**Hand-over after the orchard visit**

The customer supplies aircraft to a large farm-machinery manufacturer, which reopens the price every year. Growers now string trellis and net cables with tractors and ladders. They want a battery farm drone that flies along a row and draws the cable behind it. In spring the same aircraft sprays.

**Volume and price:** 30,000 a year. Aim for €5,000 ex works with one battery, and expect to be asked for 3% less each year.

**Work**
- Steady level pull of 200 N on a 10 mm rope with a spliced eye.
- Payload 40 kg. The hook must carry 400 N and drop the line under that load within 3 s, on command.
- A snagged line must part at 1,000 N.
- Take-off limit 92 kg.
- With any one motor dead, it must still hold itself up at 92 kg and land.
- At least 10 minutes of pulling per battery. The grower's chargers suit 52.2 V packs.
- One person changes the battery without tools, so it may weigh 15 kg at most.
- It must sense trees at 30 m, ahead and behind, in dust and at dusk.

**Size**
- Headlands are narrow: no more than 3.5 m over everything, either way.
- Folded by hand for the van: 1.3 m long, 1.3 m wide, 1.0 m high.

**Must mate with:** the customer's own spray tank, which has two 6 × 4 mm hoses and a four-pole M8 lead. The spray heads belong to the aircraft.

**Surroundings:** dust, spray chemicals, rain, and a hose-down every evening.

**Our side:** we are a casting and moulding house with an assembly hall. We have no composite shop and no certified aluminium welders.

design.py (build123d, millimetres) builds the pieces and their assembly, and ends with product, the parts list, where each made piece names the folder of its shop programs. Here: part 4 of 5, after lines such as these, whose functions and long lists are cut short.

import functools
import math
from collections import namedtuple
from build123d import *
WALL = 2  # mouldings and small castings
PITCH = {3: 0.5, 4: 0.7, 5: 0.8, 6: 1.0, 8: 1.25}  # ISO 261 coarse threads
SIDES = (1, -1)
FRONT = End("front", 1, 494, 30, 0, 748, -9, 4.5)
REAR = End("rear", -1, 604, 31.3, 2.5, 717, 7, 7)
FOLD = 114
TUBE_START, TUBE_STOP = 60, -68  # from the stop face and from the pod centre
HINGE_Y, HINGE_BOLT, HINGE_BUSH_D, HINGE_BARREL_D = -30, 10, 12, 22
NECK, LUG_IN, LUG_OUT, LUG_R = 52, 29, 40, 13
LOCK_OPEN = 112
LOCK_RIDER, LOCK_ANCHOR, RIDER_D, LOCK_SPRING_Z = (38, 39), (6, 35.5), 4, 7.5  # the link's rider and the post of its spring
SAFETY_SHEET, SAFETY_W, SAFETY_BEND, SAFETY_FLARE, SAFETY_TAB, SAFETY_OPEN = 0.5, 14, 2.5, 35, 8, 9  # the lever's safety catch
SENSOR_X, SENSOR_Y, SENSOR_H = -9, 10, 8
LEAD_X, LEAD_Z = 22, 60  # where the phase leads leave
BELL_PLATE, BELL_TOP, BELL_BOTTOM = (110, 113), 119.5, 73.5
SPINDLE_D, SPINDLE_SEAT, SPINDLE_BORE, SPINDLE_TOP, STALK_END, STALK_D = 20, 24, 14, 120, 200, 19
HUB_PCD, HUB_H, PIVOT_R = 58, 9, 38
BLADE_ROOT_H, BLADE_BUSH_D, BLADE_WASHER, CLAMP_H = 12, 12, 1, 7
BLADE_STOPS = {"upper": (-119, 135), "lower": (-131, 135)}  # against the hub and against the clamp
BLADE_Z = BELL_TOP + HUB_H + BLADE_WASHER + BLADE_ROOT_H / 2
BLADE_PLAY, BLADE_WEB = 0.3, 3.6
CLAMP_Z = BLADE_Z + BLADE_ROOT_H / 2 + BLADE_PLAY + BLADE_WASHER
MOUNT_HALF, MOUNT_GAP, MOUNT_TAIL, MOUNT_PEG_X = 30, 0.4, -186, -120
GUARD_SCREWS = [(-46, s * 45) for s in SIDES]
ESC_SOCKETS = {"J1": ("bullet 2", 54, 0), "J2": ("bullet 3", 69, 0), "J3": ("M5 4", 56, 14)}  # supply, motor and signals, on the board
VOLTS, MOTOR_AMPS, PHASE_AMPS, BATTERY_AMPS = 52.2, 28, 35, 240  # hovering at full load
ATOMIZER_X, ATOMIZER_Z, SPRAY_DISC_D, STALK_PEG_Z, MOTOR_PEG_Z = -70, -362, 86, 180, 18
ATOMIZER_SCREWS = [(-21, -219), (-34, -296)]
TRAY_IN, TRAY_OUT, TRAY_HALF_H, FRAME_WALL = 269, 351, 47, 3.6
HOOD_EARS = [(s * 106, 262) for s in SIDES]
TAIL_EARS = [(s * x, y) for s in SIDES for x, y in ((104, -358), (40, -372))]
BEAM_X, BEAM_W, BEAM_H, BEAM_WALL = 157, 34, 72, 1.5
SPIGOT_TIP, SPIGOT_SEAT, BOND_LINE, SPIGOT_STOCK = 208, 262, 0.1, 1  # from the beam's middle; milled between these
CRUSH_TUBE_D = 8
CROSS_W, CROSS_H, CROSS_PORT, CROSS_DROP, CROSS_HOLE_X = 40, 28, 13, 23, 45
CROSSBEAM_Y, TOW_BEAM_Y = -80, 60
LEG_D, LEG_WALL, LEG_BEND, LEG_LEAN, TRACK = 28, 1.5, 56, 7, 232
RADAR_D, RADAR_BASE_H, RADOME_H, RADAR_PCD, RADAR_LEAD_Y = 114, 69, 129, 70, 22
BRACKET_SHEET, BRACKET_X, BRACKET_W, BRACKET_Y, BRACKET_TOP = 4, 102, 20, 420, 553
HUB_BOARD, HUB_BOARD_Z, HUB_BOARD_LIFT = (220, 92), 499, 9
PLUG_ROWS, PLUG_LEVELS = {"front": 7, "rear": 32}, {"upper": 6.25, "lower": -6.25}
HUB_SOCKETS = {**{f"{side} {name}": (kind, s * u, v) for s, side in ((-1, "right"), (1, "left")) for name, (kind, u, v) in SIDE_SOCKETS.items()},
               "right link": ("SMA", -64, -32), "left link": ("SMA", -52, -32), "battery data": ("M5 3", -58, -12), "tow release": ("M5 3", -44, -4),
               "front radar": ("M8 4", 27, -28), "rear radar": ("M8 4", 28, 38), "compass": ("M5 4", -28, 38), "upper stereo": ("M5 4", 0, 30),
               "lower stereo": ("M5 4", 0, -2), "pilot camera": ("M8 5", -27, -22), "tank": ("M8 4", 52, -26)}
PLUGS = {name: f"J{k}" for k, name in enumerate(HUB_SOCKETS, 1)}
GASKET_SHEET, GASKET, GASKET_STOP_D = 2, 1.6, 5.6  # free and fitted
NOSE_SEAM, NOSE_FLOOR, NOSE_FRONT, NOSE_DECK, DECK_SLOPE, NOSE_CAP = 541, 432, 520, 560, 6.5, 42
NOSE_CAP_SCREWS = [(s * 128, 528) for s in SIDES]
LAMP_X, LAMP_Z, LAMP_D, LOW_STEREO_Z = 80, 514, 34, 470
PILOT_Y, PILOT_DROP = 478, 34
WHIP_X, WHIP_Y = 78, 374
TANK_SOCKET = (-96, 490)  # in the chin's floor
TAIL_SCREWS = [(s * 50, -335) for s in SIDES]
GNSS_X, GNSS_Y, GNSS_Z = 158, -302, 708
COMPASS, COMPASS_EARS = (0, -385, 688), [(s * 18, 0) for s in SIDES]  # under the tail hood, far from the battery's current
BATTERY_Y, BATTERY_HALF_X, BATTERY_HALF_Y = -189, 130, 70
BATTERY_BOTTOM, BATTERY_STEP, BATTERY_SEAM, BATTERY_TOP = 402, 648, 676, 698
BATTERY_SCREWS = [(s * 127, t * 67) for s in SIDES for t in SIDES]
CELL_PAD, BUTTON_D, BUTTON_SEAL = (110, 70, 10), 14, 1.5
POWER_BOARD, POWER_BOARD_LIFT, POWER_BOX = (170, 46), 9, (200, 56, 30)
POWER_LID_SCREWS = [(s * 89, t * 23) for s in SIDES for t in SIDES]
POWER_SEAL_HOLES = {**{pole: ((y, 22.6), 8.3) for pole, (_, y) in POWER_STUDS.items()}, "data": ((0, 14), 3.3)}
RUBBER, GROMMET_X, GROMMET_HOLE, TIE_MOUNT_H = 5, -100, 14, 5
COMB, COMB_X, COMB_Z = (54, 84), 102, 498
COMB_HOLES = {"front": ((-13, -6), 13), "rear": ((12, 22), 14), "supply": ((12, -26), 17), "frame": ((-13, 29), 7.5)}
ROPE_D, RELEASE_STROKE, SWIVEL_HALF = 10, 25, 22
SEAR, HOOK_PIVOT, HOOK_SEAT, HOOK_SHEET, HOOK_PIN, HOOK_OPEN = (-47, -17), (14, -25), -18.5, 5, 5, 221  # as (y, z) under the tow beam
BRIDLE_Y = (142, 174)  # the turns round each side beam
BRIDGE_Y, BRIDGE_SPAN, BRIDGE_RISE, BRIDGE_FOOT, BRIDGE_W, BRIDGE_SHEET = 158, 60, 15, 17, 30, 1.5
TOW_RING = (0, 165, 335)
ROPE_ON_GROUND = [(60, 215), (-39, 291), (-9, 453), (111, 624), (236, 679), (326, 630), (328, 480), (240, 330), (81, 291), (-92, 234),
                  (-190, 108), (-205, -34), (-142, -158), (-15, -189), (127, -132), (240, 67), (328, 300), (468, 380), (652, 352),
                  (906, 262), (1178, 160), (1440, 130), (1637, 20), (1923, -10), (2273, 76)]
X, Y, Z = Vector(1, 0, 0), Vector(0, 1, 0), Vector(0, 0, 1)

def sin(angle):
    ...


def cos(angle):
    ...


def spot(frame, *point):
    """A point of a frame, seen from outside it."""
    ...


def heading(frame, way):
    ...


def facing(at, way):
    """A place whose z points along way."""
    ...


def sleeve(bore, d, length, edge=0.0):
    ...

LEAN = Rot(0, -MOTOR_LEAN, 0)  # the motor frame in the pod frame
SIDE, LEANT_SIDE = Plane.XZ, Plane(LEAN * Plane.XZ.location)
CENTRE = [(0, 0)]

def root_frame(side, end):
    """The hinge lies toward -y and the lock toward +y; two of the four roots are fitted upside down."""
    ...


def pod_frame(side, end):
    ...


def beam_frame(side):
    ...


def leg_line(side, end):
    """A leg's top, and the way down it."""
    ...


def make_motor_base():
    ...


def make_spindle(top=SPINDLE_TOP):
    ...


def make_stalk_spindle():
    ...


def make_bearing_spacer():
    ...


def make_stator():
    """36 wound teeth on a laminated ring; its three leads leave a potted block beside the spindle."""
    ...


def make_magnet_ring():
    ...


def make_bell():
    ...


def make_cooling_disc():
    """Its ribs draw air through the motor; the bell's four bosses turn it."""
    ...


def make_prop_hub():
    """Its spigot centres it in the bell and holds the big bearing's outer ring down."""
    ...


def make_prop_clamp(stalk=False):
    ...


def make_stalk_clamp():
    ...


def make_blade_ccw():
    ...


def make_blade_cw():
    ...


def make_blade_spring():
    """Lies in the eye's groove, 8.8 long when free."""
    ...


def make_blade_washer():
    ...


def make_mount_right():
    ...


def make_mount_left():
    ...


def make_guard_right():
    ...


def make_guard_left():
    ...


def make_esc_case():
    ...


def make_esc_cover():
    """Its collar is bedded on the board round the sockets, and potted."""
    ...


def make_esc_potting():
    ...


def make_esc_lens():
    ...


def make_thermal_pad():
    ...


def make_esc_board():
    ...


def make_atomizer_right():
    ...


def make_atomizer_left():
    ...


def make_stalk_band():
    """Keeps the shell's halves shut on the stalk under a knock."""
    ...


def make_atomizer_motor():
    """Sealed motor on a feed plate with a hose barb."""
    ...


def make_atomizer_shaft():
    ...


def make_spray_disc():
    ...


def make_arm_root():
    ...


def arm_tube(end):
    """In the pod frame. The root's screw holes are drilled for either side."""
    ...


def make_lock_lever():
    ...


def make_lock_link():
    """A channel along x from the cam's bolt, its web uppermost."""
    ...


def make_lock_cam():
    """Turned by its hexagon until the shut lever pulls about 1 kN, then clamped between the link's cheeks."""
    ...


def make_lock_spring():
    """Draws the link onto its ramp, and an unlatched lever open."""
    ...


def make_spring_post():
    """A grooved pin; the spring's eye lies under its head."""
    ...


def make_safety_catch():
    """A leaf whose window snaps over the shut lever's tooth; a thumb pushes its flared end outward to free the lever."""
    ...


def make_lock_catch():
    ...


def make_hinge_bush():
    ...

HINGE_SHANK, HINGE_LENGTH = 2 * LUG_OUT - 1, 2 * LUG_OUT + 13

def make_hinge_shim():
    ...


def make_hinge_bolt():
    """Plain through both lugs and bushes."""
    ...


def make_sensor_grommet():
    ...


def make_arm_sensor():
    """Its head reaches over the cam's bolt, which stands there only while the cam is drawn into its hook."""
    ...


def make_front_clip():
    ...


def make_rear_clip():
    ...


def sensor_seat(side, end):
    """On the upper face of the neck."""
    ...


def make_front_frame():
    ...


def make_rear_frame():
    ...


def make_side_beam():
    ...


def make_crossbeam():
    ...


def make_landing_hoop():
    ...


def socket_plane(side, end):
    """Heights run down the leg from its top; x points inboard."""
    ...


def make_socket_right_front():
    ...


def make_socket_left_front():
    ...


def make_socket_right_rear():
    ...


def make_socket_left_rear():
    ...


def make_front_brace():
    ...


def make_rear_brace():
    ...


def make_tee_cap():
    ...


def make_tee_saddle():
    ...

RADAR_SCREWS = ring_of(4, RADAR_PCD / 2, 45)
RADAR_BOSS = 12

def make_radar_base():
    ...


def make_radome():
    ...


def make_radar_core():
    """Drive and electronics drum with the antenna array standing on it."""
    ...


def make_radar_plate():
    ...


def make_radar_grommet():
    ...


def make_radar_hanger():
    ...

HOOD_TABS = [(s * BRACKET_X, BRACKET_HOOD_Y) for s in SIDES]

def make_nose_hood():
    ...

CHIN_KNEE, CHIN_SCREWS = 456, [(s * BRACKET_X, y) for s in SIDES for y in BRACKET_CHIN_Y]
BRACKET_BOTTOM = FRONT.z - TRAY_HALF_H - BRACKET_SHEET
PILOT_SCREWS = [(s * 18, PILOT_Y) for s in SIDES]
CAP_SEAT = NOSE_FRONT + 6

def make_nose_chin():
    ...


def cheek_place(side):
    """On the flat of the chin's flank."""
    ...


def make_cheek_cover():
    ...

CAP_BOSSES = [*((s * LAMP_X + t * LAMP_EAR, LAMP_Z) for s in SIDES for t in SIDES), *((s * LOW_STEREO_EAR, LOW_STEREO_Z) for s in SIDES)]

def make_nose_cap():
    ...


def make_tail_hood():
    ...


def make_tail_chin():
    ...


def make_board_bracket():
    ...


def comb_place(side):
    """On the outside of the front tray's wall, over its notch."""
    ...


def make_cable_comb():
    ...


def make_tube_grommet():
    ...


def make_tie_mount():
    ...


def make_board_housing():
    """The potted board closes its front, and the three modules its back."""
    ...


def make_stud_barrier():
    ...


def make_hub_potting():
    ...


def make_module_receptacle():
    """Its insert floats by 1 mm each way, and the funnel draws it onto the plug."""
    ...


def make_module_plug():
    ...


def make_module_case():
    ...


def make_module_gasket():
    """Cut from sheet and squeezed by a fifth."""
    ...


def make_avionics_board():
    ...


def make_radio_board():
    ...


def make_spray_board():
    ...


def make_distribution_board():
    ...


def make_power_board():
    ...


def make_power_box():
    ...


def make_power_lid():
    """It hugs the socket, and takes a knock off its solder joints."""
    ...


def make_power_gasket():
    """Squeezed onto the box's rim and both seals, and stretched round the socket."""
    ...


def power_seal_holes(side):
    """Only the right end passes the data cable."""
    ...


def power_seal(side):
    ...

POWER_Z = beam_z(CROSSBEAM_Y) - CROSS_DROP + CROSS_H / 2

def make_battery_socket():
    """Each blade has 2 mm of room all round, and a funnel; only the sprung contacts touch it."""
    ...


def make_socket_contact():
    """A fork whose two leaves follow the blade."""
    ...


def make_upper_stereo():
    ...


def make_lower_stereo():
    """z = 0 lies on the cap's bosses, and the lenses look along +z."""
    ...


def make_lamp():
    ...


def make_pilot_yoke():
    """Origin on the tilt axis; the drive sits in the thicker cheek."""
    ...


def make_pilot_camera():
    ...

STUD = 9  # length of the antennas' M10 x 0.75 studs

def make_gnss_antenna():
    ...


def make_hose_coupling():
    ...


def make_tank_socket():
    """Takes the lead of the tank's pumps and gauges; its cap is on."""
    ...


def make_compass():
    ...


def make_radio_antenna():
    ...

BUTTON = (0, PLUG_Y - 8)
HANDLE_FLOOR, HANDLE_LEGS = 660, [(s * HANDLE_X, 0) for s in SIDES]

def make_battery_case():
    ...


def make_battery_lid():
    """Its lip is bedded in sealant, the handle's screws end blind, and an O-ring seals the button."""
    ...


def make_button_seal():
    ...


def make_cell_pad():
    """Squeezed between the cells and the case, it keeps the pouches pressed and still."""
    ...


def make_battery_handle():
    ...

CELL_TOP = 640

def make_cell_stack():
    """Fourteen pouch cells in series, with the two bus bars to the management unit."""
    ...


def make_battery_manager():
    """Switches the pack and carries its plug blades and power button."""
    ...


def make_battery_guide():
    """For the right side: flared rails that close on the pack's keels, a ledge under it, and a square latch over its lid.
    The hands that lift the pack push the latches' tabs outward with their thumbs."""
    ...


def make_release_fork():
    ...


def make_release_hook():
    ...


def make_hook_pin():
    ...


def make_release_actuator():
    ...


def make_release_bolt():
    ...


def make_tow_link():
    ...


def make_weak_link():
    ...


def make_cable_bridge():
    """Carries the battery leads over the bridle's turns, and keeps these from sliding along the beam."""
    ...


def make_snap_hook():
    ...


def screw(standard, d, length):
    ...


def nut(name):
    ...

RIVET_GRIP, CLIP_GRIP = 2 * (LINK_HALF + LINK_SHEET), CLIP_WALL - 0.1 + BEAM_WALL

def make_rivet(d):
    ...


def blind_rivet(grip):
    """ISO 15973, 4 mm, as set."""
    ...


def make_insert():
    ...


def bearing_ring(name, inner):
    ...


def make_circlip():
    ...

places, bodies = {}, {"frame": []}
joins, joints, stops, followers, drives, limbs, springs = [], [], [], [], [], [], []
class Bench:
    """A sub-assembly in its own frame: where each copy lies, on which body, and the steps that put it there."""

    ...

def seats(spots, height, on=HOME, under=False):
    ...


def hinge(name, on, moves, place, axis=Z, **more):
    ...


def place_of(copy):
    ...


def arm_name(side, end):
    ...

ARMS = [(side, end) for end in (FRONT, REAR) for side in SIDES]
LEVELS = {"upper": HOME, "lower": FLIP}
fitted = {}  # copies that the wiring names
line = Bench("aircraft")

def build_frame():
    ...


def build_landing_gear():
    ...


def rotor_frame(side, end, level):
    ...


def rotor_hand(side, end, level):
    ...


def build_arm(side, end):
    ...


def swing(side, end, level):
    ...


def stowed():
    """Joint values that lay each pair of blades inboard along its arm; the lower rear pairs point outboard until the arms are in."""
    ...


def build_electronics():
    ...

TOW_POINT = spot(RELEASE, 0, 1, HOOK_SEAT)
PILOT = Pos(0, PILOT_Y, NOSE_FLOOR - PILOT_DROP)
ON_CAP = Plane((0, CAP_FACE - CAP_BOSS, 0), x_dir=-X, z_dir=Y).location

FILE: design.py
def build_covers():
    chin = Bench("nose chin")
    shell = chin.put("Nose chin")
    # Knurled inserts, set with heat
    chin.put("Insert", *(facing((x, CAP_SEAT, z), Y) for x, z in NOSE_CAP_SCREWS), way=Y, join=(shell, "press"))
    whips = [(s * WHIP_X, WHIP_Y) for s in SIDES]
    chin.screws("Radio antenna", seats(whips, NOSE_FLOOR, under=True))
    chin.screws("Tank socket", seats([TANK_SOCKET], NOSE_FLOOR, under=True))
    chin.screws("Thin nut M10", seats([*whips, TANK_SOCKET], NOSE_FLOOR + WALL))
    for cheek in map(cheek_place, SIDES):
        chin.put("Cheek cover", cheek * Pos(0, 0, BOND_LINE), way=heading(cheek, Z), join=(shell, "glue"))
    parts = [chin.place("Pilot yoke", PILOT), chin.place("Pilot camera", PILOT, "pilot camera")]
    chin.step(parts, -Z, 30)
    chin.screws("Button screw M3x8", seats(PILOT_SCREWS, NOSE_FLOOR + WALL))
    hinge("camera tilt", "frame", "pilot camera", PILOT, X, range=[-90, 20])
    drives.append({"joint": "camera tilt", "by": parts, "rated": 0.03, "peak": 0.05, "speed": 120})
    line.take(chin, -Z, 130)
    line.screws("Button screw M4x6", seats(CHIN_SCREWS, BRACKET_BOTTOM - WALL, under=True))
    line.put("Nose hood", travel=220)
    line.screws("Button screw M4x10", seats(HOOD_EARS, NOSE_SEAM + WALL), 80)
    line.screws("Button screw M4x6", seats(HOOD_TABS, BRACKET_TOP + WALL), 50)
    cap = Bench("nose cap")
    cap.put("Nose cap")
    cap.put("Lamp", *seats([(s * LAMP_X, LAMP_Z) for s in SIDES], 0, ON_CAP), way=-Y)
    cap.put("Lower stereo camera", ON_CAP * Pos(0, LOW_STEREO_Z, 0), way=-Y)
    cap.screws("Tapping screw 2.9x9.5", seats(CAP_BOSSES, -2, ON_CAP, under=True))
    line.take(cap, Y)
    line.screws("Button screw M4x8", [facing((x, CAP_SEAT + WALL, z), Y) for x, z in NOSE_CAP_SCREWS], 50)

    line.put("Tail chin", way=-Z)
    line.screws("Button screw M4x10", seats(TAIL_SCREWS, REAR.z - TRAY_HALF_H - WALL, under=True))
    tail = Bench("tail hood")
    tail.put("Tail hood")
    plinths = [(s * GNSS_X, GNSS_Y) for s in SIDES]
    tail.screws("GNSS antenna", seats(plinths, GNSS_Z))
    tail.screws("Thin nut M10", seats(plinths, GNSS_Z - WALL, under=True))
    tail.put("Compass", Pos(COMPASS), way=-Z)
    tail.screws("Tapping screw 2.9x9.5", seats(COMPASS_EARS, -2, Pos(COMPASS), under=True))
    line.take(tail, travel=120)
    line.screws("Button screw M4x10", seats(TAIL_EARS, REAR.z + TRAY_HALF_H + WALL), 70)


def build_propeller(side, end, level):
    name, at = f"{arm_name(side, end)} {level}", rotor_frame(side, end, level)
    rotor, out, pivots = name + " rotor", heading(at, Z), [(s * PIVOT_R, 0) for s in SIDES]
    line.put("Blade washer", *seats(pivots, BELL_TOP + HUB_H, at), way=out, travel=20, body=rotor)
    line.put("Blade bush", *seats(pivots, BELL_TOP + HUB_H, at), way=out, travel=20, body=rotor)
    blades = []
    for k, angle in enumerate(swing(side, end, level)):
        pivot = at * Rot(0, 0, 180 * k) * Pos(PIVOT_R, 0, BLADE_Z) * LEVELS[level]
        piece = "Blade CCW" if rotor_hand(side, end, level) > 0 else "Blade CW"
        blades.append((pivot, angle, line.put(piece, pivot * Rot(0, 0, angle), way=out, travel=20, body=f"{name} blade {k + 1}")))
    washers = line.put("Blade spring", *seats(pivots, BLADE_Z + BLADE_WEB / 2, at), way=out, travel=20, body=rotor)
    line.put("Blade washer", *seats(pivots, CLAMP_Z - BLADE_WASHER, at), way=out, travel=20, body=rotor)
    line.put("Stalk clamp" if (end, level) == (REAR, "lower") else "Prop clamp", at * Pos(0, 0, CLAMP_Z), way=out, travel=70, body=rotor)
    line.screws("Blade bolt", seats(pivots, CLAMP_Z + CLAMP_H, at), 35, rotor)
    for k, (pivot, angle, copy) in enumerate(blades):
        ends = sorted(side * end.way * stop - angle for stop in BLADE_STOPS[level])
        hinge(f"{name} blade {k + 1}", rotor, f"{name} blade {k + 1}", pivot, range=ends, holds_by=[washers[k], copy])


def finish_pod(side, end):
    name, pod = arm_name(side, end), pod_frame(side, end)
    arm, motor = name + " arm", pod * LEAN
    for piece, turn in zip(("Guard right", "Guard left"), LEVELS.values()):
        line.put(piece, pod, way=heading(pod * turn, -Y), travel=80, body=arm)
        line.screws("Button screw M4x10", seats(GUARD_SCREWS, MOUNT_HALF + WALL, motor * turn * SIDE.location), 40, arm)
    for level in LEVELS:
        build_propeller(side, end, level)
    if end is REAR:
        left, rotor = heading(motor, Y), name + " atomizer"
        line.put("Atomizer left", motor, way=left, travel=30, body=arm)
        head = Bench(rotor, motor * Pos(ATOMIZER_X, 0, ATOMIZER_Z), rotor)
        parts = [head.place("Atomizer motor", body=arm), head.place("Atomizer shaft")]
        head.step(parts, Z, 0)
        head.put("Spray disc", way=-Z)
        head.screws("Button screw M4x10", seats(CENTRE, -24.5, under=True))
        line.take(head, -Y, 50)
        shell = line.put("Atomizer right", motor, way=-left, travel=30, body=arm)
        band = line.place("Stalk band", motor, arm)
        line.steps.append({"put": [band], "in_place": "tied"})
        joins.append([band, shell, "tie"])
        line.screws("Tapping screw 3.5x13", seats(ATOMIZER_SCREWS, 3, motor * SIDE.location), 45, arm)
        fitted[rotor] = parts[0]
        hinge(rotor, arm, rotor, head.at)
        drives.append({"joint": rotor, "by": parts, "rated": 0.1, "peak": 0.2, "speed": 12000 * 6})


def build_battery():
    power = Pos(0, CROSSBEAM_Y, POWER_Z + POWER_BOX[2] + GASKET)
    line.put("Power gasket", power * Pos(0, 0, -(GASKET_SHEET + GASKET) / 2))
    line.put("Power lid", power)
    line.screws("Tapping screw 2.9x9.5", seats(POWER_LID_SCREWS, WALL, power))
    pack, lid = Bench("battery", Pos(0, BATTERY_Y, 0)), Bench("battery lid", Pos(0, BATTERY_Y, 0))
    case = pack.put("Battery case")
    core = Bench("cells", pack.at)
    core.step([cells := core.place("Cell stack"), core.place("Battery manager")], Z, 0)
    for way, reach in ((X, 120), (-X, 120), (Y, 61), (-Y, 61)):
        core.put("Cell pad", Plane(way * (reach - 2.3) + 565 * Z, x_dir=Z.cross(way), z_dir=way).location, way=-Z if way == Y else way, travel=20, join=(cells, "glue"))
    under = cells
    for layer in range(2):
        under = core.put("Cell pad", Pos(0, 0, CELL_TOP - 1 + layer * CELL_PAD[2]), join=(under, "glue"))
    core.put("Button seal", Pos(*BUTTON, BATTERY_TOP - WALL - 1))
    pack.take(core, travel=300)
    joins.append([cells, case, "glue"])
    top = lid.put("Battery lid", join=(case, "glue"))
    lid.put("Battery handle")
    lid.screws("Tapping screw 3.5x13", seats(HANDLE_LEGS, HANDLE_FLOOR + 3), 60)
    pack.take(lid)
    pack.screws("Tapping screw 3.5x13", seats(BATTERY_SCREWS, BATTERY_SEAM + WALL))
    line.take(pack, travel=340)
    joins.extend([top, hand + " battery latch", "snap"] for hand in ("right", "left"))


def rope(points):
    points = [Vector(p) for p in points]
    ways = [(b - a).normalized() for a, b in zip([points[0], *points], [*points[1:], points[-1]])]
    through = [["tow link" if (p - Vector(TOW_RING)).length < 50 else "frame", p, way] for p, way in zip(points, ways)]
    return {"d": ROPE_D, "finish": "#e8603c plastic", "through": through}


def build_tow_line():
    """A bridle from both side beams holds the tow link in the middle, out of the rotors' reach. The line runs through the link
    to the release hook, and when it is dropped nothing loose stays on the aircraft."""
    link, hook = Vector(TOW_RING), Vector(*ROPE_ON_GROUND[-1], ROPE_D / 2)
    line.put("Tow link", Pos(link), way=Y, body="tow link")
    joints.append({"name": "tow link", "type": "ball", "on": "frame", "moves": "tow link", "at": link, "axis": Z, "slack": True})
    line.put("Snap hook", Pos(hook) * Rot(0, 0, 10) * Pos(60, 0, 0))
    ground = [Vector(*at, ROPE_D / 2) for at in ROPE_ON_GROUND]
    swivel = facing(ground[-5] + 2 * Z, ground[-4] - ground[-6])
    line.put("Weak link", swivel)
    x, z = BEAM_W / 2 + ROPE_D * 0.6, BEAM_H / 2 + ROPE_D * 0.7
    turn = [(x + 2, -z), (x, 0), (x, z - 8), (0, z), (-x, z - 8), (-x, 8 - z), (0, -z), (x + 12, -z - 16)]
    legs = [rope([*(spot(beam_frame(s), -s * u, y, v) for u, v in turn), *(link + Vector(s * u, t * 8, v) for u, v in ((40, 14), (25, 2), (33, -9), (44, 0)))])
            for s in SIDES for t, y in zip((-1, 1), BRIDLE_Y)]
    eye = [TOW_POINT + Vector(p) for p in ((-3, 24, -42), (-9, 1, -8), (0, 0, 5.5), (9, 1, -8), (3, 26, -42))]
    knot = [hook + Vector(*p) for p in ((-12, 0, 2), (6, 0, 11), (20, 0, 4), (14, -20, 11), (40, -110, 0))]
    near = [*eye, link + Vector(0, -15, 0), (14, 150, 170), (70, 175, 30), *ground[1:-5], spot(swivel, 0, 0, -SWIVEL_HALF)]
    return [*legs, rope(near), rope([spot(swivel, 0, 0, SWIVEL_HALF), *ground[-4:]]), rope(knot)]


# ---------------------------------------------------------------- wiring

harnesses = []
BULLET = {"by": "bullet", "amps": 70, "mm2": 6}  # 4 mm, gold-plated, in sealing sleeves
CAN = [("CANH", "yellow", 0.05), ("CANL", "green", 0.05), ("GND", "black", 0.05)]
COMMANDS = [*CAN, ("PWM", "white", 0.01)]
CABLE_D = {"2x0.14": 3.2, "3x0.14": 3.4, "4x0.14": 3.7, "5x0.14": 4, "4x0.34": 5, "4x0.5": 5.4}


def command_nets(rotor):
    """A controller hears its side's CAN bus, and falls back on a pulse line of its own."""
    words = rotor.upper().split()
    return [words[0] + "_H", words[0] + "_L", "GND", "PWM_" + "".join(word[0] for word in words)]


def feed_net(rotor):
    return "FEED_" + PLUGS[rotor]


def on_bus(cores, bus):
    return [(net.replace("CAN", bus + "_"), *more) for net, *more in cores]


def unit_cores(amps, rail="NOSE_12V", bus="SENSOR"):
    return [(rail, "red", amps), ("GND", "black", amps), *on_bus(CAN[:2], bus)]


class Harness:
    def __init__(self, name, after):
        self.ends, self.holds, self.runs, self.wires, self.cables = {}, {}, [], [], []
        harnesses.append({"name": name, "after": after, "ends": self.ends, "holds": self.holds, "runs": self.runs, "wires": self.wires, "cables": self.cables})

    def plug(self, end, name, **more):
        self.ends[end] = {"board": "Distribution board-1", "ref": PLUGS[name], "by": HUB_SOCKETS[name][0], "keyed": "coloured collar and label", **more}

    def lead(self, end, copy, at, out, by="lead", **more):
        """An end on a bought unit, in that unit's coordinates."""
        place = place_of(copy)
        self.ends[end] = {"on": copy, "by": by, "at": spot(place, *at), "out": heading(place, out), **more}

    def comb(self, side, bundle, **more):
        place = comb_place(side)
        self.holds["comb"] = {"by": f"Cable comb-{SIDES.index(side) + 1}", "at": spot(place, *COMB_HOLES[bundle][0], RUBBER / 2), "along": heading(place, Z), **more}

    def tie(self, name, mount, d, **more):
        place = place_of(mount)
        self.holds[name] = {"tie": mount, "at": spot(place, 0, 0, TIE_MOUNT_H + d / 2), "along": heading(place, X), **more}

    def breakout(self, name, at, along):
        self.holds[name] = {"at": Vector(at), "along": Vector(along).normalized()}

    def run(self, *via, **more):
        """Ends and holds in turn, each followed by the free length and the points on the way to the next."""
        self.runs.append({"via": [Vector(stop) if isinstance(stop, tuple) else stop for stop in via], **more})

    def cable(self, kind, start, end, cores, first=1):
        self.cables.append({"kind": kind, "d": CABLE_D[kind.split()[0]], "from": start, "to": end,
                            "cores": [[net, str(first + k), str(1 + k), colour, amps] for k, (net, colour, amps) in enumerate(cores)]})


def on_side(side, *points):
    return [Vector(side * x, y, z) for x, y, z in points]


def within(frame, *points):
    return [spot(frame, *p) for p in points]


def wire_motor(side, end, level):
    name = f"{arm_name(side, end)} {level}"
    motor = pod_frame(side, end) * LEAN * LEVELS[level]
    leads = Harness(name + " motor leads", f"@{name} motor")
    leads.ends["esc"] = {"board": fitted[name + " controller"], "ref": "J2", **BULLET}
    leads.lead("stator", fitted[name + " stator"], (LEAD_X, 0, LEAD_Z), -Z, row=heading(motor, Y), pitch=5.5)
    leads.run("esc", 145 if level == "upper" else 130, *within(motor, (-18, -10, 0), (2, -16, -4), (20, -10, 10), (LEAD_X, 0, 36)), "stator")
    leads.wires += [[net, f"esc.{k}", f"stator.{k}", f"AWG10 silicone {colour}", PHASE_AMPS] for k, net, colour in zip((1, 2, 3), "UVW", ("red", "yellow", "blue"))]


def wire_arm(side, end):
    """From the nose through a slack loop in the tray, past the hinge and along the tube to both controllers."""
    name, root, pod, z = arm_name(side, end), root_frame(side, end), pod_frame(side, end), HUB_BOARD_Z + PLUG_ROWS[end.name]
    loom, last = Harness(name + " arm", f"@{name} lower motor"), {"after": "Cable comb-1"}
    loom.breakout("nose", (side * 116, 496, z), (side, -0.3, 0))
    loom.comb(side, end.name, **last)
    loom.holds["pod"] = {"by": fitted[name + " grommet"], "at": spot(pod, GROMMET_X + RUBBER / 2, 0, 0), "along": heading(pod, X)}
    loom.plug("signals", name + " signals", **last)
    loom.run("signals", 85, *on_side(side, (70, 492, z), (90, 506, z)), "nose", cover="twisted")
    for k, (level, turn) in enumerate(LEVELS.items()):
        esc = fitted[f"{name} {level} controller"]
        loom.plug(level, f"{name} {level}", **last)
        loom.ends.update({level + "_supply": {"board": esc, "ref": "J1", **BULLET}, level + "_can": {"board": esc, "ref": "J3", "by": ESC_SOCKETS["J3"][0]}})
        loom.run(level, 58, *on_side(side, (93, 490, z + PLUG_LEVELS[level] / 2)), "nose")
        loom.run("pod", 88, *within(pod * turn, (-70, 4, 4), (-54, 11, 8), (-43, -2, 4)), level + "_supply")
        loom.run("pod", 82, *within(pod * turn, (-66, 6, -10), (-50, 6, -14)), level + "_can", cover="twisted")
        pair = ((1, feed_net(f"{name} {level}") + ">VBAT", "red"), (2, "GND", "black"))
        loom.wires += [[net, f"{level}.{pin}", f"{level}_supply.{pin}", "AWG10 silicone " + colour, MOTOR_AMPS] for pin, net, colour in pair]
        for pin, (source, (net, colour, amps)) in enumerate(zip(command_nets(f"{name} {level}"), COMMANDS), 1):
            loom.wires.append([net if net == source else f"{source}>{net}", f"signals.{4 * k + pin}", f"{level}_can.{pin}", "AWG26 " + colour, amps])
    loom.run("nose", 170, *on_side(side, (138, 468, z), (137, 425, z), (COMB_X + COMB_HOLES[end.name][0][0] + 8, 382, z - 8)), "comb", cover="ties")
    tube = within(root, (-NECK, 4, 0), (0, 4, 0), (TUBE_START, 0, 0), (400, 0, 0))
    if end is FRONT:
        loom.run("comb", 865, *on_side(side, (80, 325, 492), (64, 298, 492), (88, 282, 490), (125, 298, 490)), *tube, "pod", cover="braid")
        return
    loom.tie("tray", fitted[name + " tie"], 18, **last)
    loom.run("comb", 740, *on_side(side, (120, 320, 516), (150, 288, 504)), *within(beam_frame(side), (0, 255, -3), (0, 200, -3), (0, 60, 2), (0, -80, 2), (0, -200, -3), (0, -255, -4)),
             *on_side(side, (148, -282, 597), (125, -288, 594)), "tray", cover="ties", dressed=True)
    loom.run("tray", 985, *on_side(side, (45, -287, 595), (21, -306, 603), (42, -330, 610), (100, -316, 606), (135, -310, 604)), *tube, "pod", cover="braid")
    motor, unit = pod * LEAN, fitted[name + " atomizer"]
    loom.plug("spray", name.split()[0] + " atomizer", **last)
    loom.lead("atomizer", unit, (10, 0, 46), Z, "M8 4", fitted_in_place=True)
    loom.lead("barb", unit, (52, 0, -4.5), X, "fitting", fitted_in_place=True)
    loom.lead("tank", f"Hose coupling-{SIDES.index(side) + 1}", (0, 14, 10), Y, "fitting")  # it shuts while the tank is out
    loom.breakout("stalk", spot(motor, 0, 0, -STALK_END - 8), heading(motor, Z))
    loom.run("spray", 110, *on_side(side, (52, 498, z - 8), (82, 514, z - 3)), "nose")
    loom.run("tray", 60, "tank")
    loom.run("pod", 295, *within(motor, (-45, 0, 0), (-12, 0, -14), (0, 0, -45), (0, 0, -150)), "stalk")
    loom.run("stalk", 110, *within(motor, (-18, 0, -240), (-50, 0, -265)), "atomizer")
    loom.run("stalk", 205, *within(motor, (1, 0, -250), (1, 0, -290), (18, 0, -325), (16, 0, -356)), "barb")
    loom.cable("4x0.34 twisted cable", "spray", "atomizer", unit_cores(2.3, "ATOMIZER_" + name[0].upper(), "SPRAY"))
    loom.cables.append({"kind": "white PU hose 6x4", "colour": "white", "d": 6, "from": "tank", "to": "barb"})


def wire_supply(side):
    """Out through the power box's seal and along the inner face of a side beam, over the bridle's turns.
    The right one takes the battery's data and the tow release with it."""
    hand = arm_name(side, FRONT).split()[0]
    loom, seal = Harness(hand + " supply", "Release actuator-1"), f"Power seal {hand}-1"
    for name, (at, _) in zip(POWER_SEAL_HOLES, power_seal_holes(side)):
        loom.holds["seal_" + name] = {"by": seal, "at": spot(place_of(seal), *at, RUBBER / 2), "along": X}
    for k, (pole, net, colour) in enumerate((("plus", "VBAT", "red"), ("minus", "GND", "black"))):
        loom.plug(pole, f"{hand} {pole}", by="ring M6", mm2=25, out=side * X * cos(20) + Y * sin(20))  # bent up, clear of the potting
        loom.ends["battery_" + pole] = {"board": "Power board-1", "ref": f"J{4 - side + k}", "by": "ring M6", "mm2": 25, "out": side * X, "fitted_in_place": True}
        loom.wires.append([net, f"battery_{pole}.1", f"{pole}.1", "AWG4 silicone " + colour, BATTERY_AMPS / 2])
        loom.run("battery_" + pole, 38, "seal_" + pole, 110 - 25 * k, *on_side(side, (124 - 5 * k, -78 + 18 * k, 575 + 3 * k)), "tie0")
        loom.run(pole, 205 + 20 * k, *on_side(side, (118, 446, 484 - 20 * k), (139, 432, 481 - 19 * k), (139, 405, 477 - 12 * k), (120, 378, 474 - 6 * k)), "comb")
    for k, mount in enumerate(fitted[hand + " ties"]):
        loom.tie(f"tie{k}", mount, 17.5)
    loom.comb(side, "supply")
    loom.run("tie0", 71, "tie1", 104, "tie2", 215, *on_side(side, (125, 269, 477), (120, 310, 470)), "comb", cover="braid")
    if side > 0:
        loom.plug("data", "battery data")
        loom.plug("tow", "tow release")
        loom.ends["battery_data"] = {"board": "Power board-1", "ref": "J7", "fitted_in_place": True}
        loom.lead("actuator", "Release actuator-1", (126, *SEAR), X)
        loom.run("battery_data", 21, "seal_data", 95, (114, -72, 566), (122, -50, 564), "tie0")
        loom.run("data", 225, (70, 482, 484), (105, 478, 474), (142, 448, 470), (146, 408, 470), "comb")
        loom.run("tow", 245, (58, 486, 494), (100, 486, 490), (140, 455, 492), (134, 400, 488), "comb")
        loom.run("actuator", 195, (146, 4, 484), (146, -22, 492), (122, -26, 512), (118, 10, 540), "tie1")
        loom.cable("3x0.14 twisted cable", "data", "battery_data", on_bus(CAN, "SYSTEM"))
        loom.cable("2x0.14 cable", "tow", "actuator", [("TOW_A", "red", 0.9), ("TOW_B", "black", 0.9)])


def wire_frame(side):
    """Both arm sensors and a GNSS antenna, through a side beam; the right one goes on to the compass, the left one down the leg to the rear radar."""
    hand = arm_name(side, FRONT).split()[0]
    loom = Harness(hand + " frame", "Release actuator-1")
    loom.plug("sensors", hand + " sensors")
    loom.plug("gnss", hand + " GNSS")
    loom.lead("antenna", f"GNSS antenna-{SIDES.index(side) + 1}", (0, 0, -STUD), -Z, "SMA")
    loom.comb(side, "frame")
    loom.breakout("nose", (side * 75, 492, 548), X)
    loom.breakout("front", (side * 104, 318, 530), (side, -1, 0))
    loom.tie("rear", fitted[hand + " frame tie"], 7)
    loom.run("sensors", 48, *on_side(side, (52, 487, 542)), "nose")
    loom.run("gnss", 155, *on_side(side, (12, 470, 482), (13, 486, 525), (35, 498, 548)), "nose")
    loom.run("nose", 192, *on_side(side, (114, 474, 548), (126, 430, 544), (108, 388, 540)), "comb", 41, "front", 700, (side * 150, 288, 522),
             *within(beam_frame(side), (0, 250, 15), (0, 0, 15), (0, -250, 15)), *on_side(side, (146, -280, 628)), "rear")
    loom.run("rear", 145, *on_side(side, (85, -285, 645), (95, -305, 660), (145, -303, 662)), "antenna")
    loom.cables.append({"kind": "RG178 coax", "d": 1.8, "from": "gnss", "to": "antenna"})
    for k, end in enumerate((FRONT, REAR)):
        loom.lead(end.name + "_sensor", fitted[arm_name(side, end) + " sensor"], (-10, 0, SENSOR_H / 2), -X, "M5 3")
        turn = on_side(side, (88, -292, 638), (105, -308, 638)) if end is REAR else []
        loom.run(end.name, 125 if end is REAR else 70, *turn, *within(sensor_seat(side, end), (-60, 0, 6), (-48, 0, 6)), end.name + "_sensor", cover="braid")
        cores = [("FRAME_12V", "brown", 0.02), ("GND", "blue", 0.02), (f"ARM_{hand[0]}{end.name[0]}".upper(), "black", 0.01)]
        loom.cable("3x0.14 cable", "sensors", end.name + "_sensor", cores, 1 + 3 * k)
    if side < 0:
        top, down = leg_line(side, REAR)
        inboard = socket_plane(side, REAR).x_dir * (LEG_D / 2 + 1.9)
        loom.plug("radar_plug", "rear radar")
        loom.run("radar_plug", 67, (-40, 492, 542), "nose")
        loom.lead("radar", fitted["rear radar"], (0, RADAR_LEAD_Y, 4), -Z, "M8 4")
        for k, along in enumerate((100, 240)):
            loom.holds[f"leg{k}"] = {"tie": "Landing hoop-2", "at": top + down * along + inboard, "along": down}
        loom.run("rear", 280, (-84, -282, 624), (-82, -303, 600), (-80, -285, 565), (-86, -296, 520), "leg0", 142, "leg1", 180, (-182, -425, 240), (-180, -416, 196), "radar",
                 cover="braid")
        loom.cable("4x0.14 twisted cable", "radar_plug", "radar", unit_cores(0.43, "RADAR_28V"))
    else:
        loom.plug("compass_plug", "compass")
        loom.run("compass_plug", 69, (38, 487, 542), "nose")
        loom.lead("compass", "Compass-1", (0, 11, -5), Y, "M5 4")
        loom.run("rear", 175, (70, -284, 640), (25, -290, 655), (2, -320, 678), "compass")
        loom.cable("4x0.14 twisted cable", "compass_plug", "compass", unit_cores(0.05, "FRAME_12V", "SYSTEM"))


def wire_nose():
    def single(name, after, copy, at, out, way, cores, by="lead", mm2=0.14, **plug):
        loom = Harness(name, after)
        loom.plug("plug", name, **plug)
        loom.lead("unit", copy, at, out, by)
        loom.run("unit", *way, "plug")
        if cores:
            loom.cable(f"{len(cores)}x{mm2} twisted cable", "plug", "unit", cores)
        else:
            loom.cables.append({"kind": "RG178 coax", "d": 1.8, "from": "plug", "to": "unit"})

    video = [*unit_cores(0.3)[:2], ("VIDEO_P", "white", 0.01), ("VIDEO_N", "blue", 0.01), ("TILT", "orange", 0.01)]
    single("front radar", "@front radar", fitted["front radar"], (0, RADAR_LEAD_Y, 4), -Z,
           [230, (0, 378, 480), (0, 392, 446), (-6, 430, 441), (-20, 478, 441), (-26, 494, 457)], unit_cores(0.43, "RADAR_28V"), "M8 4")
    single("upper stereo", "Upper stereo camera-1", "Upper stereo camera-1", (0, 446, BRACKET_TOP + 4), Y, [70, (0, 480, 543)], unit_cores(0.2))
    single("pilot camera", "@nose chin", "Pilot yoke-1", (0, 0, PILOT_DROP), Z, [100, (0, 484, 456), (10, 502, 472), (25, 492, 477)], video, fitted_in_place=True)
    single("tank", "@nose chin", "Tank socket-1", (0, 0, -STUD), -Z, [115, (-94, 494, 464), (-74, 508, 478), (-54, 494, 474)], unit_cores(3.5, "PUMPS", "SPRAY"),
           mm2=0.5, fitted_in_place=True)
    single("lower stereo", "Nose hood-1", "Lower stereo camera-1", (0, 0, -8), -Z, [170, (-6, 505, 474), (-20, 508, 492), (-12, 522, 512), (0, 500, 512)], unit_cores(0.2))
    links = {1: [(40, 462, 444), (56, 474, 456)], -1: [(-20, 452, 448), (20, 460, 446), (44, 472, 458)]}
    for k, side in enumerate(SIDES):
        hand = arm_name(side, FRONT).split()[0]
        single(hand + " link", "@nose chin", f"Radio antenna-{k + 1}", (0, 0, -STUD), -Z,
               [200 - 20 * side, *on_side(side, (66, 380, 457), (48, 398, 446), (36, 425, 442)), *links[side]], None)
        single(hand + " lamp", "Nose hood-1", f"Lamp-{2 - k}", (0, 0, -8), -Z, [155, *on_side(side, (74, 510, 502), (56, 522, 490), (36, 520, 498), (26, 490, 506))],
               [("FRAME_12V", "red", 0.25), ("LAMP", "black", 0.25)])


def build_harnesses():
    for side, end in ARMS:
        wire_arm(side, end)
        for level in LEVELS:
            wire_motor(side, end, level)
    for side in SIDES:
        wire_supply(side)
        wire_frame(side)
    wire_nose()
    return harnesses


# ---------------------------------------------------------------- the product

A380, A356, EXTRUDED, WROUGHT, STRONG, SHEET = (f"aluminium {grade}" for grade in ("A380", "A356", "6063-T6", "6061-T6", "7075-T6", "5052-H32"))
NYLON, FLAME_NYLON, ASA, ACETAL, PACK = "PA6", "PA6-GF30 V0", "ASA", "acetal (POM)", "PC-ABS V0"
FILLED_NYLON = "PA6-GF30"
BLACK, DARK, GREY, PALE = "#1c1d20 plastic", "#34363b plastic", "#8f969d plastic", "#dde3ea plastic"
BLACK_PAINT, DARK_PAINT, ANODISED = "#18191c paint", "#35373c paint", "#18191c anodised"
ROTOR_MOTOR = "frameless brushless outrunner motor 100 x 33, 36 teeth, 42 magnets, 48 rpm/V, 52 V 4 kW"
ATOMIZER_MOTOR = "sealed brushless atomizer motor with driver and CAN terminator 52 V 120 W"
PILOT_CAMERA = "pilot camera with tilt servo 12 V 3 W"
CELLS = "lithium pouch cell stack 14S 52.2 V 30 Ah with BMS: protection, fuse, thermistors, power switch"
ACTUATOR = "lead screw linear actuator 12 V 200 N, 25 mm stroke, 8 mm bolt"
BLADE_SOCKET = "blade power socket 400 A, 650 A for 10 s, with floating contacts and data pins"
RESIN = "polyurethane potting resin, UL 94 V0"
POD_THRUST = 320  # 1.4 g at the 92 kg take-off limit
HINGE_THREAD = [{"male": True, "d": HINGE_BOLT, "pitch": 1.5, "from": [0, 0, -HINGE_SHANK], "to": [0, 0, -HINGE_LENGTH]}]
STUD_THREAD = [{"male": True, "d": 10, "pitch": 0.75, "from": [0, 0, 0], "to": [0, 0, -STUD]}]


def copies(name, piece):
    return [piece.moved(place) for place in places[name]]


def made(name, material, finish):
    return {name: {"folder": name.lower().replace(" ", "_"), "material": material, "finish": finish}}


def bought(what, finish, grams, **more):
    return {"bought": what, "finish": finish, "grams": grams, **more}


def threads(spots, size, start, end):
    return [{"male": False, "d": size, "pitch": PITCH[size], "from": [*at, start], "to": [*at, end]} for at in spots]


def spinning(turns):
    return {f"{arm_name(*arm)} {level} rotor": 360 * turns * rotor_hand(*arm, level) for arm in ARMS for level in LEVELS}


def show():
    parked = {name: angle + spinning(5).get(name, 0) for name, angle in stowed().items()}
    return [{"move": {**spinning(3), "camera tilt": -70}, "seconds": 2, "steady": True},
            {"move": {**spinning(5), "tow release": RELEASE_STROKE, **{f"{arm_name(s, REAR)} atomizer": -720 for s in SIDES}}, "seconds": 1.4, "steady": True},
            {"move": {"tow hook": 110, **{f"{arm_name(*arm)} safety": SAFETY_OPEN for arm in ARMS}}, "seconds": 0.4},
            {"move": {**parked, **{f"{arm_name(*arm)} lock": LOCK_OPEN for arm in ARMS}}, "seconds": 1},
            *({"move": {f"{arm_name(s, end)} {joint}": to for s in SIDES for joint, to in (("fold", FOLD), ("safety", 0))}, "seconds": 1.2} for end in (FRONT, REAR)),
            {"move": {name: parked[name] - 155 * s for s in SIDES for name in [f"{arm_name(s, REAR)} lower rotor"]}, "seconds": 0.7}]


if __name__ == "__main__":
    build_frame()
    build_landing_gear()
    for corner in ARMS:
        build_arm(*corner)
    build_electronics()
    build_covers()
    for corner in ARMS:
        finish_pod(*corner)
    build_battery()
    ropes = build_tow_line()
    assembly = Compound(children=[
        *copies("Front frame", make_front_frame()),  # Front frame
        *copies("Rear frame", make_rear_frame()),  # Rear frame
        *copies("Side beam", make_side_beam()),  # Side beam
        *copies("Crossbeam", make_crossbeam()),  # Crossbeam
        *copies("Landing hoop", make_landing_hoop()),  # Landing hoop
        *copies("Socket right front", make_socket_right_front()),  # Socket right front
        *copies("Socket left front", make_socket_left_front()),  # Socket left front
        *copies("Socket right rear", make_socket_right_rear()),  # Socket right rear
        *copies("Socket left rear", make_socket_left_rear()),  # Socket left rear
        *copies("Front brace", make_front_brace()),  # Front brace
        *copies("Rear brace", make_rear_brace()),  # Rear brace
        *copies("Tee cap", make_tee_cap()),  # Tee cap
        *copies("Tee saddle", make_tee_saddle()),  # Tee saddle
        *copies("Arm root", make_arm_root()),  # Arm root
        *copies("Lock lever", make_lock_lever()),  # Lock lever
        *copies("Lock link", make_lock_link()),  # Lock link
        *copies("Lock cam", make_lock_cam()),  # Lock cam
        *copies("Lock catch", make_lock_catch()),  # Lock catch
        *copies("Mount right", make_mount_right()),  # Mount right
        *copies("Mount left", make_mount_left()),  # Mount left
        *copies("Guard right", make_guard_right()),  # Guard right
        *copies("Guard left", make_guard_left()),  # Guard left
        *copies("Motor base", make_motor_base()),  # Motor base
        *copies("Spindle", make_spindle()),  # Spindle
        *copies("Stalk spindle", make_stalk_spindle()),  # Stalk spindle
        *copies("Bell", make_bell()),  # Bell
        *copies("Bearing spacer", make_bearing_spacer()),  # Bearing spacer
        *copies("Cooling disc", make_cooling_disc()),  # Cooling disc
        *copies("Prop hub", make_prop_hub()),  # Prop hub
        *copies("Prop clamp", make_prop_clamp()),  # Prop clamp
        *copies("Stalk clamp", make_stalk_clamp()),  # Stalk clamp
        *copies("Blade CCW", make_blade_ccw()),  # Blade CCW
        *copies("Blade CW", make_blade_cw()),  # Blade CW
        *copies("Blade washer", make_blade_washer()),  # Blade washer
        *copies("ESC case", make_esc_case()),  # ESC case
        *copies("ESC board", make_esc_board()),  # ESC board
        *copies("Thermal pad", make_thermal_pad()),  # Thermal pad
        *copies("ESC cover", make_esc_cover()),  # ESC cover
        *copies("ESC lens", make_esc_lens()),  # ESC lens
        *copies("Atomizer right", make_atomizer_right()),  # Atomizer right
        *copies("Atomizer left", make_atomizer_left()),  # Atomizer left
        *copies("Spray disc", make_spray_disc()),  # Spray disc
        *copies("Radar base", make_radar_base()),  # Radar base
        *copies("Radome", make_radome()),  # Radome
        *copies("Radar plate", make_radar_plate()),  # Radar plate
        *copies("Radar hanger", make_radar_hanger()),  # Radar hanger
        *copies("Nose hood", make_nose_hood()),  # Nose hood
        *copies("Nose chin", make_nose_chin()),  # Nose chin
        *copies("Nose cap", make_nose_cap()),  # Nose cap
        *copies("Tail hood", make_tail_hood()),  # Tail hood
        *copies("Tail chin", make_tail_chin()),  # Tail chin
        *copies("Cable comb", make_cable_comb()),  # Cable comb
        *copies("Tube grommet", make_tube_grommet()),  # Tube grommet
        *copies("Board bracket", make_board_bracket()),  # Board bracket
        *copies("Board housing", make_board_housing()),  # Board housing
        *copies("Module case", make_module_case()),  # Module case
        *copies("Module gasket", make_module_gasket()),  # Module gasket
        *copies("Distribution board", make_distribution_board()),  # Distribution board
        *copies("Avionics board", make_avionics_board()),  # Avionics board
        *copies("Radio board", make_radio_board()),  # Radio board
        *copies("Spray board", make_spray_board()),  # Spray board
        *copies("Power board", make_power_board()),  # Power board
        *copies("Power box", make_power_box()),  # Power box
        *copies("Power lid", make_power_lid()),  # Power lid
        *copies("Battery case", make_battery_case()),  # Battery case
        *copies("Battery lid", make_battery_lid()),  # Battery lid
        *copies("Battery handle", make_battery_handle()),  # Battery handle
        *copies("Battery guide", make_battery_guide()),  # Battery guide
        *copies("Release fork", make_release_fork()),  # Release fork
        *copies("Release hook", make_release_hook()),  # Release hook
        *copies("Cable bridge", make_cable_bridge()),  # Cable bridge
        *copies("Safety catch", make_safety_catch()),  # Safety catch
        *copies("Front clip", make_front_clip()),  # Front clip
        *copies("Rear clip", make_rear_clip()),  # Rear clip
        *copies("Cell pad", make_cell_pad()),  # Cell pad
        *copies("Stud barrier", make_stud_barrier()),  # Stud barrier
        *copies("Power gasket", make_power_gasket()),  # Power gasket
        *copies("Power seal right", power_seal(1)),  # Power seal right
        *copies("Power seal left", power_seal(-1)),  # Power seal left
        *copies("Cheek cover", make_cheek_cover()),  # Cheek cover
        *copies("Front tube", arm_tube(FRONT)),  # Front tube
        *copies("Rear tube", arm_tube(REAR)),  # Rear tube
        *copies("Hinge bush", make_hinge_bush()),  # Hinge bush
        *copies("Lock insert", sleeve(5.1, 7.94, 18.8)),  # Lock insert
        *copies("Blade bush", sleeve(8.2, BLADE_BUSH_D, CLAMP_Z - BELL_TOP - HUB_H, 0.3)),  # Blade bush
        *copies("Beam crush tube", sleeve(5.3, CRUSH_TUBE_D, BEAM_W, 0.3)),  # Beam crush tube
        *copies("Crossbeam crush tube", sleeve(5.3, CRUSH_TUBE_D, CROSS_H, 0.3)),  # Crossbeam crush tube
        *copies("Blade spring", make_blade_spring()),  # Blade spring
        *copies("Hinge shim", make_hinge_shim()),  # Hinge shim
        *copies("Hinge bolt", make_hinge_bolt()),  # Hinge bolt

        *copies("Stalk band", make_stalk_band()),  # Stalk band
        *copies("Sensor grommet", make_sensor_grommet()),  # Sensor grommet
        *copies("Radar grommet", make_radar_grommet()),  # Radar grommet
        *copies("Arm sensor", make_arm_sensor()),  # Arm sensor
        *copies("Stator", make_stator()),  # Stator
        *copies("Magnet ring", make_magnet_ring()),  # Magnet ring
        *copies("Bearing 6804 inner", bearing_ring("6804", inner=True)),  # Bearing 6804 inner
        *copies("Bearing 6804 outer", bearing_ring("6804", inner=False)),  # Bearing 6804 outer
        *copies("Bearing 6004 inner", bearing_ring("6004", inner=True)),  # Bearing 6004 inner
        *copies("Bearing 6004 outer", bearing_ring("6004", inner=False)),  # Bearing 6004 outer
        *copies("Circlip", make_circlip()),  # Circlip
        *copies("Atomizer motor", make_atomizer_motor()),  # Atomizer motor
        *copies("Atomizer shaft", make_atomizer_shaft()),  # Atomizer shaft
        *copies("Radar core", make_radar_core()),  # Radar core
        *copies("Upper stereo camera", make_upper_stereo()),  # Upper stereo camera
        *copies("Lower stereo camera", make_lower_stereo()),  # Lower stereo camera
        *copies("Lamp", make_lamp()),  # Lamp
        *copies("Pilot yoke", make_pilot_yoke()),  # Pilot yoke
        *copies("Pilot camera", make_pilot_camera()),  # Pilot camera
        *copies("GNSS antenna", make_gnss_antenna()),  # GNSS antenna
        *copies("Radio antenna", make_radio_antenna()),  # Radio antenna
        *copies("Hose coupling", make_hose_coupling()),  # Hose coupling
        *copies("Battery socket", make_battery_socket()),  # Battery socket
        *copies("Cell stack", make_cell_stack()),  # Cell stack
        *copies("Battery manager", make_battery_manager()),  # Battery manager
        *copies("Release actuator", make_release_actuator()),  # Release actuator
        *copies("Release bolt", make_release_bolt()),  # Release bolt
        *copies("Tow link", make_tow_link()),  # Tow link
        *copies("Snap hook", make_snap_hook()),  # Snap hook
        *copies("Lock spring", make_lock_spring()),  # Lock spring
        *copies("Spring post", make_spring_post()),  # Spring post
        *copies("Hook pin", make_hook_pin()),  # Hook pin
        *copies("Weak link", make_weak_link()),  # Weak link
        *copies("Clip rivet", blind_rivet(CLIP_GRIP)),  # Clip rivet
        *copies("Bridge rivet", blind_rivet(BRIDGE_SHEET + BEAM_WALL)),  # Bridge rivet
        *copies("Rider rivet", make_rivet(RIDER_D)),  # Rider rivet
        *copies("Button seal", make_button_seal()),  # Button seal
        *copies("ESC potting", make_esc_potting()),  # ESC potting
        *copies("Hub potting", make_hub_potting()),  # Hub potting
        *copies("Module receptacle", make_module_receptacle()),  # Module receptacle
        *copies("Module plug", make_module_plug()),  # Module plug
        *copies("Socket contact", make_socket_contact()),  # Socket contact
        *copies("Compass", make_compass()),  # Compass
        *copies("Tank socket", make_tank_socket()),  # Tank socket
        *copies("Tie mount", make_tie_mount()),  # Tie mount
        *copies("Washer M5", sleeve(5.3, 10, 1)),  # Washer M5
        *copies("Rivet", make_rivet(5)),  # Rivet
        *copies("Insert", make_insert()),  # Insert
        *copies("Button screw M3x12", screw("ISO7380", 3, 12)),  # Button screw M3x12
        *copies("Button screw M3x6", screw("ISO7380", 3, 6)),  # Button screw M3x6
        *copies("Button screw M3x8", screw("ISO7380", 3, 8)),  # Button screw M3x8
        *copies("Button screw M4x10", screw("ISO7380", 4, 10)),  # Button screw M4x10
        *copies("Button screw M4x14", screw("ISO7380", 4, 14)),  # Button screw M4x14
        *copies("Button screw M4x6", screw("ISO7380", 4, 6)),  # Button screw M4x6
        *copies("Button screw M4x8", screw("ISO7380", 4, 8)),  # Button screw M4x8
        *copies("Button screw M5x30", screw("ISO7380", 5, 30)),  # Button screw M5x30
        *copies("Button screw M5x40", screw("ISO7380", 5, 40)),  # Button screw M5x40
        *copies("Button screw M5x8", screw("ISO7380", 5, 8)),  # Button screw M5x8
        *copies("Cap screw M3x25", screw("ISO4762", 3, 25)),  # Cap screw M3x25
        *copies("Cap screw M3x30", screw("ISO4762", 3, 30)),  # Cap screw M3x30
        *copies("Cap screw M4x22", screw("ISO4762", 4, 22)),  # Cap screw M4x22
        *copies("Cap screw M5x14", screw("ISO4762", 5, 14)),  # Cap screw M5x14
        *copies("Cap screw M5x18", screw("ISO4762", 5, 18)),  # Cap screw M5x18
        *copies("Cap screw M5x35", screw("ISO4762", 5, 35)),  # Cap screw M5x35
        *copies("Cap screw M5x45", screw("ISO4762", 5, 45)),  # Cap screw M5x45
        *copies("Cap screw M6x14", screw("ISO4762", 6, 14)),  # Cap screw M6x14
        *copies("Countersunk screw M4x10", screw("ISO10642", 4, 10)),  # Countersunk screw M4x10
        *copies("Countersunk screw M5x20", screw("ISO10642", 5, 20)),  # Countersunk screw M5x20
        *copies("Tapping screw 2.9x25", screw("TAPPING", 2.9, 25)),  # Tapping screw 2.9x25
        *copies("Tapping screw 2.9x9.5", screw("TAPPING", 2.9, 9.5)),  # Tapping screw 2.9x9.5
        *copies("Tapping screw 3.5x13", screw("TAPPING", 3.5, 13)),  # Tapping screw 3.5x13
        *copies("Blade bolt", screw("ISO7380", 8, 30)),  # Blade bolt
        *copies("Lock nut M5", nut("ISO7040 M5")),  # Lock nut M5
        *copies("Lock nut M10", nut("ISO7040 M10")),  # Lock nut M10
        *copies("Thin nut M10", nut("ISO4035 M10x0.75")),  # Thin nut M10
    ])
    product = {
        "name": "Coaxial cable-pulling farm drone",
        "yearly": 30000,
        "pieces": {
            **made("Front frame", A356, BLACK_PAINT),
            **made("Rear frame", A356, BLACK_PAINT),
            **made("Side beam", EXTRUDED, ANODISED),
            **made("Crossbeam", EXTRUDED, ANODISED),
            **made("Landing hoop", WROUGHT, ANODISED),
            **made("Socket right front", A380, BLACK_PAINT),
            **made("Socket left front", A380, BLACK_PAINT),
            **made("Socket right rear", A380, BLACK_PAINT),
            **made("Socket left rear", A380, BLACK_PAINT),
            **made("Front brace", WROUGHT, ANODISED),
            **made("Rear brace", WROUGHT, ANODISED),
            **made("Tee cap", FILLED_NYLON, BLACK),
            **made("Tee saddle", FILLED_NYLON, BLACK),
            **made("Arm root", A380, DARK_PAINT),
            **made("Lock lever", A380, DARK_PAINT),
            **made("Lock link", "stainless steel 304", DARK_PAINT),
            **made("Lock cam", "stainless steel 304", "stainless steel"),
            **made("Lock catch", WROUGHT, ANODISED),
            **made("Mount right", A380, BLACK_PAINT),
            **made("Mount left", A380, BLACK_PAINT),
            **made("Guard right", NYLON, DARK),
            **made("Guard left", NYLON, DARK),
            **made("Motor base", A380, BLACK_PAINT),
            **made("Spindle", STRONG, ANODISED),
            **made("Stalk spindle", STRONG, ANODISED),
            **made("Bell", A380, DARK_PAINT),
            **made("Bearing spacer", WROUGHT, "aluminium"),
            **made("Cooling disc", FILLED_NYLON, DARK),
            **made("Prop hub", STRONG, ANODISED),
            **made("Prop clamp", STRONG, ANODISED),
            **made("Stalk clamp", STRONG, ANODISED),
            **made("Blade CCW", FILLED_NYLON, PALE),
            **made("Blade CW", FILLED_NYLON, PALE),
            **made("Blade washer", ACETAL, PALE),
            **made("ESC case", A380, DARK_PAINT),
            **made("ESC board", "FR4", "green plastic"),
            **made("Thermal pad", "silicone", "grey rubber"),
            **made("ESC cover", FLAME_NYLON, BLACK),
            **made("ESC lens", "PC", "clear"),
            **made("Atomizer right", NYLON, BLACK),
            **made("Atomizer left", NYLON, BLACK),
            **made("Spray disc", ACETAL, PALE),
            **made("Radar base", A380, DARK_PAINT),
            **made("Radome", ASA, GREY),
            **made("Radar plate", SHEET, ANODISED),
            **made("Radar hanger", A380, BLACK_PAINT),
            **made("Nose hood", ASA, GREY),
            **made("Nose chin", ASA, GREY),
            **made("Nose cap", ASA, GREY),
            **made("Tail hood", ASA, GREY),
            **made("Tail chin", ASA, GREY),
            **made("Cable comb", "rubber EPDM", "black rubber"),
            **made("Tube grommet", "rubber EPDM", "black rubber"),
            **made("Board bracket", SHEET, ANODISED),
            **made("Board housing", FLAME_NYLON, BLACK),
            **made("Module case", A380, BLACK_PAINT),
            **made("Module gasket", "silicone", "blue rubber"),
            **made("Distribution board", "FR4", "green plastic"),
            **made("Avionics board", "FR4", "green plastic"),
            **made("Radio board", "FR4", "green plastic"),
            **made("Spray board", "FR4", "green plastic"),
            **made("Power board", "FR4", "green plastic"),
            **made("Power box", FLAME_NYLON, BLACK),
            **made("Power lid", FLAME_NYLON, BLACK),
            **made("Battery case", PACK, DARK),
            **made("Battery lid", PACK, GREY),
            **made("Battery handle", FILLED_NYLON, GREY),
            **made("Battery guide", FILLED_NYLON, BLACK),
            **made("Release fork", A380, BLACK_PAINT),
            **made("Release hook", "stainless steel 304", "stainless steel"),
            **made("Cable bridge", SHEET, ANODISED),
            **made("Safety catch", "stainless spring steel 301", DARK_PAINT),
            **made("Front clip", FILLED_NYLON, BLACK),
            **made("Rear clip", FILLED_NYLON, BLACK),
            **made("Cell pad", "foam", "black rubber"),
            **made("Stud barrier", FLAME_NYLON, BLACK),
            **made("Power gasket", "silicone", "blue rubber"),
            **made("Power seal right", "rubber EPDM", "black rubber"),
            **made("Power seal left", "rubber EPDM", "black rubber"),
            **made("Cheek cover", ASA, GREY),
            "Front tube": bought("carbon fibre tube 50 x 46 x 620, drilled", DARK, 290),
            "Rear tube": bought("carbon fibre tube 50 x 46 x 589, drilled", DARK, 275),
            "Hinge bush": bought("PTFE-lined bronze flanged bush 10 x 12 x 16", "bronze", 6),
            "Lock insert": bought("stainless spacer sleeve 5 x 8 x 19", "stainless steel", 4),
            "Blade bush": bought("stainless spacer sleeve 8 x 12 x 14.3", "stainless steel", 7),
            "Beam crush tube": bought("aluminium spacer sleeve 5 x 8 x 34", "aluminium", 3),
            "Crossbeam crush tube": bought("aluminium spacer sleeve 5 x 8 x 28", "aluminium", 2),
            "Blade spring": bought("stainless multi-turn wave washer 19 x 25 x 8.8, 16 N/mm", "stainless steel", 1.5),
            "Hinge shim": bought("stainless shim washer DIN 988 10 x 16 x 0.2", "stainless steel", 0.2),
            "Hinge bolt": bought("fitted socket bolt M10 x 93, shank 10 h8 x 79, 10.9", "zinc steel", 66, threads=HINGE_THREAD),
            "Stalk band": bought("coated stainless cable tie 8 x 0.5", BLACK_PAINT, 2, flexible=True),
            "Sensor grommet": bought("rubber grommet for a 10 mm hole", "black rubber", 0.5, material="rubber EPDM"),
            "Radar grommet": bought("rubber grommet for a 16 mm hole", "black rubber", 0.7, material="rubber EPDM"),
            "Arm sensor": bought("flat inductive proximity sensor 12 V IP67, 6 mm on either face", BLACK, 9),
            "Stator": bought(ROTOR_MOTOR, "copper", 850),
            "Magnet ring": bought(ROTOR_MOTOR, DARK_PAINT, 390),
            "Bearing 6804 inner": {"bought": "BEARING 6804"},
            "Bearing 6804 outer": {"bought": "BEARING 6804"},
            "Bearing 6004 inner": {"bought": "BEARING 6004"},
            "Bearing 6004 outer": {"bought": "BEARING 6004"},
            "Circlip": bought("stainless circlip DIN 471 20 x 1.2", "stainless steel", 2, material="stainless spring steel 301"),
            "Atomizer motor": bought(ATOMIZER_MOTOR, "aluminium", 240),
            "Atomizer shaft": bought(ATOMIZER_MOTOR, "stainless steel", 18, threads=threads(CENTRE, 4, -22, -12)),
            "Radar core": bought("sealed 24 GHz phased-array radar unit 28 V 12 W, 50 m, switchable CAN terminator", "aluminium", 330, threads=threads(RADAR_SCREWS, 4, RADAR_BOSS, RADAR_BOSS + 8)),
            "Upper stereo camera": bought("stereo camera with depth processor, 130 mm base, raised lenses, 12 V 2 W", BLACK, 80),
            "Lower stereo camera": bought("stereo camera with depth processor, 130 mm base, 12 V 2 W", BLACK, 70),
            "Lamp": bought("LED spot lamp 12 V 3 W", "white plastic", 30),
            "Pilot yoke": bought(PILOT_CAMERA, BLACK, 60, threads=threads([(x, 0) for x, _ in PILOT_SCREWS], 3, PILOT_DROP, PILOT_DROP - 6.5)),
            "Pilot camera": bought(PILOT_CAMERA, DARK, 50),
            "GNSS antenna": bought("RTK GNSS antenna, stud mount", GREY, 30, threads=STUD_THREAD),
            "Radio antenna": bought("2.4 and 5.8 GHz antenna, stud mount", BLACK, 20, threads=STUD_THREAD),
            "Hose coupling": bought("self-closing bulkhead elbow for hose 6x4", BLACK, 8, threads=STUD_THREAD),
            "Battery socket": bought(BLADE_SOCKET, BLACK, 55),
            "Cell stack": bought(CELLS, "aluminium", 10500),
            "Battery manager": bought(CELLS, BLACK, 550),
            "Release actuator": bought(ACTUATOR, BLACK, 55),
            "Release bolt": bought(ACTUATOR, "stainless steel", 40),
            "Tow link": bought("welded stainless oval link 8 x 62 x 42", "stainless steel", 78),
            "Snap hook": bought("stainless snap hook 120 x 10", "stainless steel", 165),
            "Lock spring": bought("stainless extension spring 0.6 x 6, 18 coils, free length 21, 0.4 N/mm", "stainless steel", 0.8, flexible=True),
            "Spring post": bought("stainless grooved spring anchor pin 4 x 12", "stainless steel", 1.2),
            "Hook pin": bought("stainless grooved pin ISO 8741 5 x 18", "stainless steel", 2.7),
            "Weak link": bought("breakaway swivel 1000 N", "brass", 40),
            "Clip rivet": bought("closed-end blind rivet ISO 15973 4 x 11", "aluminium", 0.8, set=True),
